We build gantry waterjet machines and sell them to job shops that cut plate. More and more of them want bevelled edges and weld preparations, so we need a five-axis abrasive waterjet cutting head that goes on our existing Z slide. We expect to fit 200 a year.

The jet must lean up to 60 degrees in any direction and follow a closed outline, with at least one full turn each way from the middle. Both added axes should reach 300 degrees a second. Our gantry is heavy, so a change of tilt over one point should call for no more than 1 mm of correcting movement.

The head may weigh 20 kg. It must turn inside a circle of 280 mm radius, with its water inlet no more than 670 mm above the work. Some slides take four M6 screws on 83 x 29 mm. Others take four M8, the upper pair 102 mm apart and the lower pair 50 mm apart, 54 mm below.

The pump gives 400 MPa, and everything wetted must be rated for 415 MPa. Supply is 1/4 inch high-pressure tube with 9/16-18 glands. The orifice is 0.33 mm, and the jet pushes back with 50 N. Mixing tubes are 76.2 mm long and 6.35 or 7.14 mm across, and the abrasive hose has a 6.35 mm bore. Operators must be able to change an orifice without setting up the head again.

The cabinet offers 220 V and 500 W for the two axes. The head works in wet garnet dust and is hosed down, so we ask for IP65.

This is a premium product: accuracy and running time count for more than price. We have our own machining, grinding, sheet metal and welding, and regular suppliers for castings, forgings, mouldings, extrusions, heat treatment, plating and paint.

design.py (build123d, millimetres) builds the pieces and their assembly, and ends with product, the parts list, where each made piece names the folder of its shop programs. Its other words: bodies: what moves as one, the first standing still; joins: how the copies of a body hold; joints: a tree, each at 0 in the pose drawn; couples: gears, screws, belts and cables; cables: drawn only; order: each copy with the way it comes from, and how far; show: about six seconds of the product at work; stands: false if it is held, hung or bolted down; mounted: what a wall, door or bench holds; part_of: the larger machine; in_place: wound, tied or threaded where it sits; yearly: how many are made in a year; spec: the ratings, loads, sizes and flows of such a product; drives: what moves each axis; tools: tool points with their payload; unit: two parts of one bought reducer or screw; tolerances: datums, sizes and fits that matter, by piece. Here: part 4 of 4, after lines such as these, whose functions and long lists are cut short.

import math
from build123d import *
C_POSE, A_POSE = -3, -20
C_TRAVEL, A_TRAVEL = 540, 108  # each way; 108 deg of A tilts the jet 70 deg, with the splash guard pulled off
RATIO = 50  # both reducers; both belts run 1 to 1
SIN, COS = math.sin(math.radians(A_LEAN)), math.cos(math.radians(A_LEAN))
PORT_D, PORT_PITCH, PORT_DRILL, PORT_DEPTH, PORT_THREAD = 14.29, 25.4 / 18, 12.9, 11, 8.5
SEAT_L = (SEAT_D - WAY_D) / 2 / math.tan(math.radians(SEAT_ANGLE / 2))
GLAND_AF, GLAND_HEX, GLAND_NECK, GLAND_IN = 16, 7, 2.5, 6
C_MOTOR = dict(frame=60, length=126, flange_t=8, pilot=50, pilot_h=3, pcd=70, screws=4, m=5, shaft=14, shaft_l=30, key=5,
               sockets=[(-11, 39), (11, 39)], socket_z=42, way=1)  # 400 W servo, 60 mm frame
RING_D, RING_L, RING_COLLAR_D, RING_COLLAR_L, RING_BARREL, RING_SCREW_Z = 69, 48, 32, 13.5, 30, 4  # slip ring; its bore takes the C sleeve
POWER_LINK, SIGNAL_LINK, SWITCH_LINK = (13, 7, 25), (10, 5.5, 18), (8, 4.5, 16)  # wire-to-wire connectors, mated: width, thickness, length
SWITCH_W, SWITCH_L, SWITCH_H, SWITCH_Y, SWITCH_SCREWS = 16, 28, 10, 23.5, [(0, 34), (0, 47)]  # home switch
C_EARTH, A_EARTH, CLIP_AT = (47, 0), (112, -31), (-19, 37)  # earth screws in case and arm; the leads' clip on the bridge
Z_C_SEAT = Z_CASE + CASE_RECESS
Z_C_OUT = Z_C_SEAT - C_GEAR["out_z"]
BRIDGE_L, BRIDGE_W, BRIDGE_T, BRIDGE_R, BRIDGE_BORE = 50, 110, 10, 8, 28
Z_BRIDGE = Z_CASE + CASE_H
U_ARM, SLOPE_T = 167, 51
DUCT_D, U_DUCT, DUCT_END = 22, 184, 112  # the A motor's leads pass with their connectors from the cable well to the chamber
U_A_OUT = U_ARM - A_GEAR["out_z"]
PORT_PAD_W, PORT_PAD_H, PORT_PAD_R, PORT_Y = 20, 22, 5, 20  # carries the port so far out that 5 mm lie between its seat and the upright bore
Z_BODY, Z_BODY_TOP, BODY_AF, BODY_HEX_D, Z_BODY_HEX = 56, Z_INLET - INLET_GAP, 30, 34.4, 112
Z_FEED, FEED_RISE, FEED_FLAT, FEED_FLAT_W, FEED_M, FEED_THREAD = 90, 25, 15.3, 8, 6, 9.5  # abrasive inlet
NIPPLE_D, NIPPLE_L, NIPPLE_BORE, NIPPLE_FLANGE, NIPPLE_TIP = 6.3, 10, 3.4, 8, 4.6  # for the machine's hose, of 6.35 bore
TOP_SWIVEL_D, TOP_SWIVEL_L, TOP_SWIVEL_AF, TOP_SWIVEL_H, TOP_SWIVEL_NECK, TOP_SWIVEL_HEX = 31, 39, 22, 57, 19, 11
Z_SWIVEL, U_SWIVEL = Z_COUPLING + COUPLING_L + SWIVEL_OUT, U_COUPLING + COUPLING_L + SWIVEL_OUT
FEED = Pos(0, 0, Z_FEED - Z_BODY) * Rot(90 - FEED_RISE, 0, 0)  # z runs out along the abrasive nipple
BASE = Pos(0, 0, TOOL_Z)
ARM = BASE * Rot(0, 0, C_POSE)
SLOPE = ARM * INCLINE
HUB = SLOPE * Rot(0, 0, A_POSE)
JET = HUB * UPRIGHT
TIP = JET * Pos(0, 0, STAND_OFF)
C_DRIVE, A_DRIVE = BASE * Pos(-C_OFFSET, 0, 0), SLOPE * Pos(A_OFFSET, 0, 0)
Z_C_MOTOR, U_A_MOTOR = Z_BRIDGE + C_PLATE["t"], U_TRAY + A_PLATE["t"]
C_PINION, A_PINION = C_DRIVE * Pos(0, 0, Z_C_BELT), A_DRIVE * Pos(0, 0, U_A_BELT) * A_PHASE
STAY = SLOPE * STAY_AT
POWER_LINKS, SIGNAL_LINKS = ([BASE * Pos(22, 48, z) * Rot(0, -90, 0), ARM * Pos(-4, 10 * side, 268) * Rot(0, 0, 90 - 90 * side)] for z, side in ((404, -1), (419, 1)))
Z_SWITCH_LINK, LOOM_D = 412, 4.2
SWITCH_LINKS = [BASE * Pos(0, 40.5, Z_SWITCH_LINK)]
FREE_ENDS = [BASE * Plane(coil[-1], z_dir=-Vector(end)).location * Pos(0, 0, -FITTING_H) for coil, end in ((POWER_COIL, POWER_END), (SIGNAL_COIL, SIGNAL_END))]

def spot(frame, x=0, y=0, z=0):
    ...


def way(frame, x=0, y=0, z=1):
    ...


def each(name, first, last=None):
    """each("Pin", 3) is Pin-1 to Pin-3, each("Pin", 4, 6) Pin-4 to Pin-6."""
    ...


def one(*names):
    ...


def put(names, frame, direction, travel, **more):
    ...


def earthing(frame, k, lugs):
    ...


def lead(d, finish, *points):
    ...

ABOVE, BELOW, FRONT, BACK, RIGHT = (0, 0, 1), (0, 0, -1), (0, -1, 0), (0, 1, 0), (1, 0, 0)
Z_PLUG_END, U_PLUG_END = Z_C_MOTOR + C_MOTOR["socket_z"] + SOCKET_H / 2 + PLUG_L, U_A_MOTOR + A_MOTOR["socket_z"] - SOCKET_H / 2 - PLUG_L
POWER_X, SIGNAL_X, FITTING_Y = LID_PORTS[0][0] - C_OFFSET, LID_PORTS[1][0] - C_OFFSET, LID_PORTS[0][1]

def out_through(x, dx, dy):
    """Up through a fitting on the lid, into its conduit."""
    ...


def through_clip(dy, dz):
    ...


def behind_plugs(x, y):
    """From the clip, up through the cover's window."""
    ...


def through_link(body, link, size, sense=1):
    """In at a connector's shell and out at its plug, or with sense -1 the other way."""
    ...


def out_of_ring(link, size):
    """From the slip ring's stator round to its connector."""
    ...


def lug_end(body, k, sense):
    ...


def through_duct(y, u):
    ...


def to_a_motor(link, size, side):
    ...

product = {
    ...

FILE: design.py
    "joints": [
        {"name": "C", "type": "hinge", "on": "base", "moves": "arm", "at": spot(BASE, z=Z_C_OUT), "axis": way(BASE), "range": [-C_TRAVEL - C_POSE, C_TRAVEL - C_POSE]},
        {"name": "A", "type": "hinge", "on": "arm", "moves": "head", "at": spot(SLOPE, z=U_A_OUT), "axis": way(SLOPE), "range": [-A_TRAVEL - A_POSE, A_TRAVEL - A_POSE]},
        {"name": "C input", "type": "hinge", "on": "base", "moves": "C input", "at": spot(BASE, z=Z_C_SEAT), "axis": way(BASE)},
        {"name": "C rotor", "type": "hinge", "on": "base", "moves": "C rotor", "at": spot(C_DRIVE, z=Z_C_MOTOR), "axis": way(BASE)},
        {"name": "A input", "type": "hinge", "on": "arm", "moves": "A input", "at": spot(SLOPE, z=U_ARM), "axis": way(SLOPE)},
        {"name": "A rotor", "type": "hinge", "on": "arm", "moves": "A rotor", "at": spot(A_DRIVE, z=U_A_MOTOR), "axis": way(SLOPE)},
    ],
    "couples": [couple for axis in "CA" for couple in (
        {"follows": f"{axis} input", "drive": axis, "ratio": -RATIO, "between": one(f"{axis} reducer input", f"{axis} reducer output"), "unit": True},
        {"follows": f"{axis} rotor", "drive": f"{axis} input", "between": one(f"{axis} motor pulley", f"{axis} pulley"), "belt": f"{axis} belt-1"})],
    # The motors would give 44 and 11 N m through 50 to 1 at 70 %; the reducers' ratings are the limit, and the drives cap the motors there, at 0.71 and 0.15 N m.
    # 3000 rpm / 50 = 360 deg/s. Reaching that in 0.1 s, with seals, swivel and weight, takes about 15 N m on C and 4 N m on A.
    "drives": [{"joint": "C", "by": one("C motor", "C motor shaft"), "rated": 25, "peak": 25, "speed": 360, "brake": True},
               {"joint": "A", "by": one("A motor", "A motor shaft"), "rated": 5.4, "peak": 5.4, "speed": 360, "brake": True}],
    "tools": [{"on": "Mixing tube-1", "at": spot(JET), "payload_kg": 5}],  # no weight but the jet's reaction, 50 N along the tube
    # Supply, all from the machine's cabinet and, but for the collision sensor's, through the two conduits; its emergency stop cuts both drives, drops the brakes and dumps the pressure.
    # Each drive stands behind its breaker, limits its motor's current and trips on overload.
    # The leads are looms of single ETFE cores, 600 V, under a braided screen; the conduits are their sheath. Over its insulation a core of
    # 0.75 mm2 is 1.8 across, one of 0.35 mm2 1.2 and one of 0.14 mm2 1.0. They fill the power conduit to 43 %.
    #   220 V three-phase from the C drive, 2.8 A, capped at 1.6 A: C motor, by the 6 mm loom (3 + earth 0.75 mm2, brake 2 x 0.35 mm2).
    #   220 V three-phase from the A drive, 1.1 A, capped at 0.5 A: A motor, by the 4.2 mm loom (0.35 mm2: 3 + earth, brake), power connectors and slip ring.
    #   24 V DC, 0.6 A, from the drives' brake relays: both brakes, in the power looms.
    #   5 V DC, 0.2 A each, and battery, from each drive's encoder port: the 4.2 mm green looms (6 x 0.14 mm2 and screen); A's by the signal connectors
    #   and the gold ways of the slip ring. If an encoder loses its count, C is homed on its switch and A on its stop pin.
    #   24 V DC, 15 mA, to the controller's home input: home switch, by the 3 mm lead and its connector.
    #   24 V DC, by the machine's own M12 cable: collision sensor, whose contact lies in the emergency stop's circuit.
    #   Earth, 1.5 mm2: to the case's own screw, and from there by a way of its own through slip ring and power connector to the arm's.
    #   The covers are bonded by their screws, on bare seats.
    # The conduits are locked at both ends and take any pull; the looms lie in them with 150 mm of slack, so that the cover lifts and all of them unplug.
    "cables": [
        lead(6, "orange rubber", ("base", C_DRIVE, (*C_MOTOR["sockets"][0], Z_PLUG_END), ABOVE), *out_through(POWER_X, -2.5, -1)),
        lead(LOOM_D, "green rubber", ("base", C_DRIVE, (*C_MOTOR["sockets"][1], Z_PLUG_END), ABOVE), *out_through(SIGNAL_X, 0, -3)),
        lead(LOOM_D, "orange rubber", *out_of_ring(POWER_LINKS[0], POWER_LINK), *through_clip(-2.2, -0.8), *behind_plugs(-70, 50), *out_through(POWER_X, 3.2, -0.5)),
        lead(LOOM_D, "green rubber", *out_of_ring(SIGNAL_LINKS[0], SIGNAL_LINK), *through_clip(1, 2.3), *behind_plugs(-64.5, 50), *out_through(SIGNAL_X, -2, 2)),
        lead(3, "black rubber", ("base", SWITCH_LINKS[0], (0, 0, Z_BRIDGE + BRIDGE_T + SWITCH_H - Z_SWITCH_LINK), ABOVE), *through_link("base", SWITCH_LINKS[0], SWITCH_LINK),
             ("base", BASE, (-16, 46, 432), (-1, 0, 0)), ("base", BASE, (-44, 52, 432), (-1, 0, 0)),
             ("base", BASE, (-59.5, 50, 448), ABOVE), behind_plugs(-59.5, 49.5)[1], *out_through(SIGNAL_X, 2.8, 2.5)),
        lead(3, "#9ab82a plastic", lug_end("base", 0, 1), ("base", BASE, (36, 42, 388), (-1, 1, 0.5)), *through_clip(2, -2.4), *behind_plugs(-76, 50), *out_through(POWER_X, 0.5, 3.8)),
        lead(3, "#9ab82a plastic", lug_end("base", 1, 1), ("base", BASE, (44, -37, 388), ABOVE), ("base", BASE, (RING_D / 2 * COS, -RING_D / 2 * COS, 412), (-1, 1, 0))),
        lead(LOOM_D, "orange rubber", *to_a_motor(POWER_LINKS[1], POWER_LINK, -1)),
        lead(LOOM_D, "green rubber", *to_a_motor(SIGNAL_LINKS[1], SIGNAL_LINK, 1)),
        lead(2, "#9ab82a plastic", through_link("arm", POWER_LINKS[1] * Pos(4, 0, 0), POWER_LINK, -1)[1], *through_duct(0, U_DUCT + 4),
             ("arm", SLOPE, (A_EARTH[0] + 2, 0, U_DUCT + 21), ABOVE), lug_end("arm", 2, -1)),
    ],
    "order": [
        {"put": ["C case-1"]},
        put(each("Cover dowel", 2), BASE, ABOVE, 20),
        put(each("Plate dowel", 2), BASE, BACK, 20),
        put(one("C reducer", "C reducer output", "C reducer input"), BASE, BELOW, 60),
        put(each("C reducer screw", 12), BASE, BELOW, 40),
        {"group": "C housing", "steps": [{"put": ["C housing-1"]}, put(["C seal-1"], BASE, ABOVE, 50), put(["Housing gasket-1"], BASE, ABOVE, 10),
                                         put(["Index tab-1"], BASE, RIGHT, 20), put(each("Tab screw", 2), BASE, RIGHT, 30)]},
        put(["@C housing"], BASE, BELOW, 40),
        put(each("Housing screw", 6), BASE, BELOW, 90),
        {"group": "C output", "steps": [{"put": ["C hub-1"]}, put(["C sleeve-1"], BASE, ABOVE, 20), put(["Arm dowel-1"], BASE, BELOW, 20), put(["Hub O-ring-1"], BASE, BELOW, 10)]},
        put(["@C output"], BASE, BELOW, 200),
        put(each("C hub screw", 8), BASE, BELOW, 70),
        put(["C pulley-1"], BASE, ABOVE, 50),
        put(each("Pulley screw", 6), BASE, ABOVE, 50),
        {"group": "C drive", "steps": [{"put": ["C motor plate-1"]}, put(one("C motor", "C motor shaft"), BASE, ABOVE, 40), put(each("C motor screw", 4), BASE, ABOVE, 140),
                                       put(["C motor pulley-1"], BASE, BELOW, 30), put(["Set screw-1"], C_PINION, BACK, 60)]},
        put(["@C drive"], BASE, ABOVE, 60),
        {"put": ["C belt-1"], "in_place": "wound"},  # each endless belt goes in with its motor, and slips over the unflanged pulley
        put(each("C plate washer", 4), BASE, ABOVE, 20),
        put(each("C plate screw", 4), BASE, ABOVE, 40),
        {"group": "bridge", "steps": [{"put": ["Bearing bridge-1"]}, put(one("Bearing outer ring", "Bearing inner ring"), BASE, ABOVE, 15), put(["Torque pin-1"], BASE, ABOVE, 15),
                                      put(["Home switch-1"], BASE, ABOVE, 15), put(each("Switch screw", 2), BASE, ABOVE, 25)]},
        put(["@bridge"], BASE, ABOVE, 90),
        put(each("Bridge screw", 4), BASE, ABOVE, 40),
        put(["Spacer-1"], BASE, ABOVE, 20),
        {"group": "slip ring", "steps": [{"put": one("Slip ring", "Slip ring rotor")}, put(["Target screw-1"], ARM, BACK, 20)]},
        put(["@slip ring"], BASE, ABOVE, 75),
        put(["Ring set screw-1"], ARM, RIGHT, 60),
        put(["Power connector-2", "Signal connector-2"], BASE, BELOW, 40),  # the rotor's leads drop through the sleeve, and are mated with the arm's as that goes on
        *[put([name], BASE, ABOVE, 60) for name in one("P-clip", "Clip washer", "Clip screw")],
        *earthing(BASE, 1, (1, 2)),
        put(one("Power plug", "Encoder plug"), BASE, ABOVE, 85),
        put(one("Power connector", "Signal connector", "Switch connector"), BASE, ABOVE, 60),

        {"group": "arm", "steps": [
            {"put": ["Arm-1"]},
            put(one("A reducer", "A reducer output", "A reducer input"), SLOPE, BELOW, 50),
            put(["Housing O-ring-1"], SLOPE, BELOW, 25),
            {"group": "A housing", "steps": [{"put": ["A housing-1"]}, put(["A seal-1"], SLOPE, ABOVE, 35)]},
            put(["@A housing"], SLOPE, BELOW, 50),
            put(each("A reducer screw", 8), SLOPE, ABOVE, 70),
            {"group": "A output", "steps": [{"put": ["A hub-1"]}, put(["A sleeve-1"], SLOPE, BELOW, 95), put(["Bracket dowel-1"], SLOPE, BELOW, 15)]},
            put(["@A output"], SLOPE, BELOW, 90),
            put(each("A hub screw", 8), SLOPE, BELOW, 30),
            put(["A pulley-1"], SLOPE, ABOVE, 30),
            put(each("Pulley screw", 7, 12), SLOPE, ABOVE, 30),
            {"group": "A drive", "steps": [{"put": ["A motor plate-1"]}, put(one("A motor", "A motor shaft"), SLOPE, ABOVE, 35), put(each("A motor screw", 2), SLOPE, ABOVE, 100),
                                           put(["A motor pulley-1"], SLOPE, BELOW, 30), put(["Set screw-2"], A_PINION, BACK, 40)]},
            put(["@A drive"], SLOPE, ABOVE, 40),
            {"put": ["A belt-1"], "in_place": "wound"},
            put(each("A plate washer", 4), SLOPE, ABOVE, 20),
            put(each("A plate screw", 4), SLOPE, ABOVE, 30),
            {"group": "cap", "steps": [{"put": ["Rear cap-1"]}, put(["Cap seal-1"], SLOPE, ABOVE, 15)]},
            put(["@cap"], SLOPE, ABOVE, 20),
            put(each("Cap screw", 4), SLOPE, ABOVE, 25),
            *[{"put": [name], "path": [way(SLOPE, 0, 0, -10), way(SLOPE, 0, y, 0)]} for name, y in (("Power plug-2", -50), ("Encoder plug-2", 50))],
            *earthing(SLOPE, 2, (3,)),
            put(["Long tube-1"], ARM, BELOW, 330),
            put(["Gland-4"], ARM, BACK, 25),
            put(["Collar-3"], ARM, BACK, 20),
            {"group": "guide", "steps": [{"put": ["Tube guide-1"]}, put(["Guide O-ring-1"], ARM, BELOW, 10), put(["Sheath-1"], ARM, ABOVE, 15)]},
            put(["@guide"], ARM, ABOVE, 310),
            put(["Circlip-1"], ARM, ABOVE, 310)]},
        put(["@arm"], BASE, BELOW, 300),
        put(each("Arm screw", 4), BASE, BELOW, 58),  # before the head, which would stand in the driver's way
        put(["Bracket shim-1"], SLOPE, BELOW, 10),
        {"group": "head", "steps": [
            {"put": ["Nozzle bracket-1"]},
            put(["Stop pin-1"], SLOPE, ABOVE, 15),
            {"group": "body", "steps": [{"put": ["Head body-1"]}, put(["Mixing chamber-1"], JET, ABOVE, 80),  # turned by a pin through the inlet until the nipple keys it
                                        put(["Abrasive nipple-1"], JET * FEED, ABOVE, 20), put(["Orifice-1"], JET, ABOVE, 60), put(["Nozzle tube-1"], JET, ABOVE, 50)]},
            put(["@body"], JET, BELOW, 30),
            put(["Inlet block-1"], JET, ABOVE, 25),
            {"group": "short line", "steps": [{"put": ["Short tube-1"]}, put(["Gland-7"], JET, FRONT, 30), put(["Collar-6"], JET, FRONT, 20)]},
            # the gland is slid back on the tube while that swings into the port, and screwed home after
            put(["@short line"], HUB, BELOW, 150, turn={"at": spot(HUB, y=PORT_Y - GLAND_IN / 2), "axis": way(HUB), "angle": 8}),
            put(["Pinch screw-1"], JET, RIGHT, 30)]},
        put(["@head"], SLOPE, BELOW, 130),
        put(each("Bracket screw", 4), SLOPE, BELOW, 40),
        put(["Gland-6"], SLOPE, ABOVE, 30),
        put(["Collar-5"], SLOPE, ABOVE, 20),
        put(["Coupling-2"], SLOPE, ABOVE, 20),
        {"group": "angle swivel", "steps": [{"put": one("Angle swivel", "Angle swivel spindle")}, put(["Gland-5"], SLOPE, BELOW, 30), put(["Collar-4"], SLOPE, BELOW, 20)]},
        put(["@angle swivel"], SLOPE, ABOVE, 80, aside={name: way(ARM, 0, -14, 0) for name in ("Long tube-1", "Gland-4", "Collar-3")}),
        put(["A gasket-1"], SLOPE, ABOVE, 130),
        {"group": "A cover", "steps": [{"put": ["A cover-1"]}, put(["Swivel stay-1"], STAY, ABOVE, 10), put(each("Stay screw", 2), STAY, ABOVE, 15)]},
        put(["@A cover"], SLOPE, ABOVE, 130),  # after the swivel, whose glands are tightened against a spanner on its flats
        put(each("A cover washer", 4), SLOPE, ABOVE, 120),
        put(each("A cover screw", 4), SLOPE, ABOVE, 120),  # with the cover slid on them until the stay lies against the swivel's flat
        put(each("Stay screw", 3, 4), STAY, BELOW, 15),  # with C turned half round, a straight driver reaches them over the case
        put(["Case gasket-1"], BASE, ABOVE, 150),
        {"group": "cover", "steps": [{"put": ["C cover-1"]}, put(["Tube seal-1"], BASE, ABOVE, 15)]},
        put(["@cover"], BASE, ABOVE, 150),
        put(each("Rim screw", 4), BASE, ABOVE, 120),
        put(["Gland-3"], BASE, ABOVE, 30),
        put(["Collar-2"], BASE, ABOVE, 20),
        put(["Coupling-1"], BASE, ABOVE, 20),
        {"group": "straight swivel", "steps": [{"put": one("Straight swivel", "Straight swivel spindle")}, put(["Gland-2"], BASE, BELOW, 30), put(["Collar-1"], BASE, BELOW, 20),
                                               put(["Gland-1"], BASE, ABOVE, 15)]},
        put(["@straight swivel"], BASE, ABOVE, 30),
        put(["Swivel post-1"], BASE, BACK, 70),
        put(each("Post screw", 2), BASE, ABOVE, 120),
        put(["Clamp cap-1"], BASE, FRONT, 30),
        put(each("Clamp screw", 2), BASE, FRONT, 40),
        put(["Lid gasket-1"], BASE, ABOVE, 140),
        {"group": "lid", "steps": [{"put": ["Motor lid-1"]}, put(each("Conduit fitting", 2), BASE, ABOVE, 15)]},
        put(["@lid"], BASE, ABOVE, 140),  # the looms' free ends are passed up through its fittings while it is open
        put(each("Lid washer", 4), BASE, ABOVE, 40),
        put(each("Lid screw", 4), BASE, ABOVE, 100),
        put(["Mounting plate-1"], BASE, BACK, 20),
        put(each("Mounting plate screw", 4), BASE, BACK, 40),
        put(["Collision sensor-1"], BASE, FRONT, 20),
        put(each("Sensor screw", 2), BASE, FRONT, 40),
        {"group": "loom", "steps": [
            {"put": ["Power conduit-1"]},
            {"put": ["Signal conduit-1"], "in_place": "wound"},
            *[put([f"{name}-{k + first}"], end, BELOW, 25) for k, end in enumerate(FREE_ENDS) for name, first in (("Conduit fitting", 3), ("Locknut", 1))],
            {"put": ["Cable tie-1"], "in_place": "tied"}]},
        put(["@loom"], BASE, ABOVE, 25),  # each conduit is pushed straight over its looms and into its fitting, and coiled after
        put(["Mixing tube-1"], JET, BELOW, 35),
        put(["Collet-1"], JET, BELOW, 80),
        put(["Nozzle nut-1"], JET, BELOW, 75),
        put(["Splash guard-1"], JET, BELOW, 55),
    ],
    "show": [{"move": {"A": -A_POSE, "C": -C_POSE}, "seconds": 0.6}, {"move": {"A": 66 - A_POSE, "C": -25}, "seconds": 1},
             {"move": {"C": 335}, "seconds": 2, "steady": True}, {"move": {"A": -A_TRAVEL - A_POSE, "C": 540}, "seconds": 1.6}, {"move": {"A": 0, "C": 360}, "seconds": 1.2}],
    "stands": False,
    "mounted": ["C case-1"],
    "part_of": "gantry waterjet cutting machine",
    "spec": {"grams": 17000,
             "volts": 220, "watts": 500, "ip": 65,  # what the seals are laid out for: garnet dust and hosing down
             "loads": [{"on": "Mixing tube-1", "newtons": 50, "way": way(JET), "at": spot(TIP)}],
             "flows": [{"of": "water", "bar": 4150, "in": spot(BASE, z=Z_SWIVEL + TOP_SWIVEL_H - PORT_DEPTH - SEAT_L - 1), "out": spot(TIP, z=1), "bore": 0.3},
                       {"of": "air", "bar": 0, "in": spot(JET * Pos(0, 0, Z_BODY) * FEED, z=FEED_FLAT + NIPPLE_L - 1), "out": spot(TIP, z=1), "bore": 1}]},
}
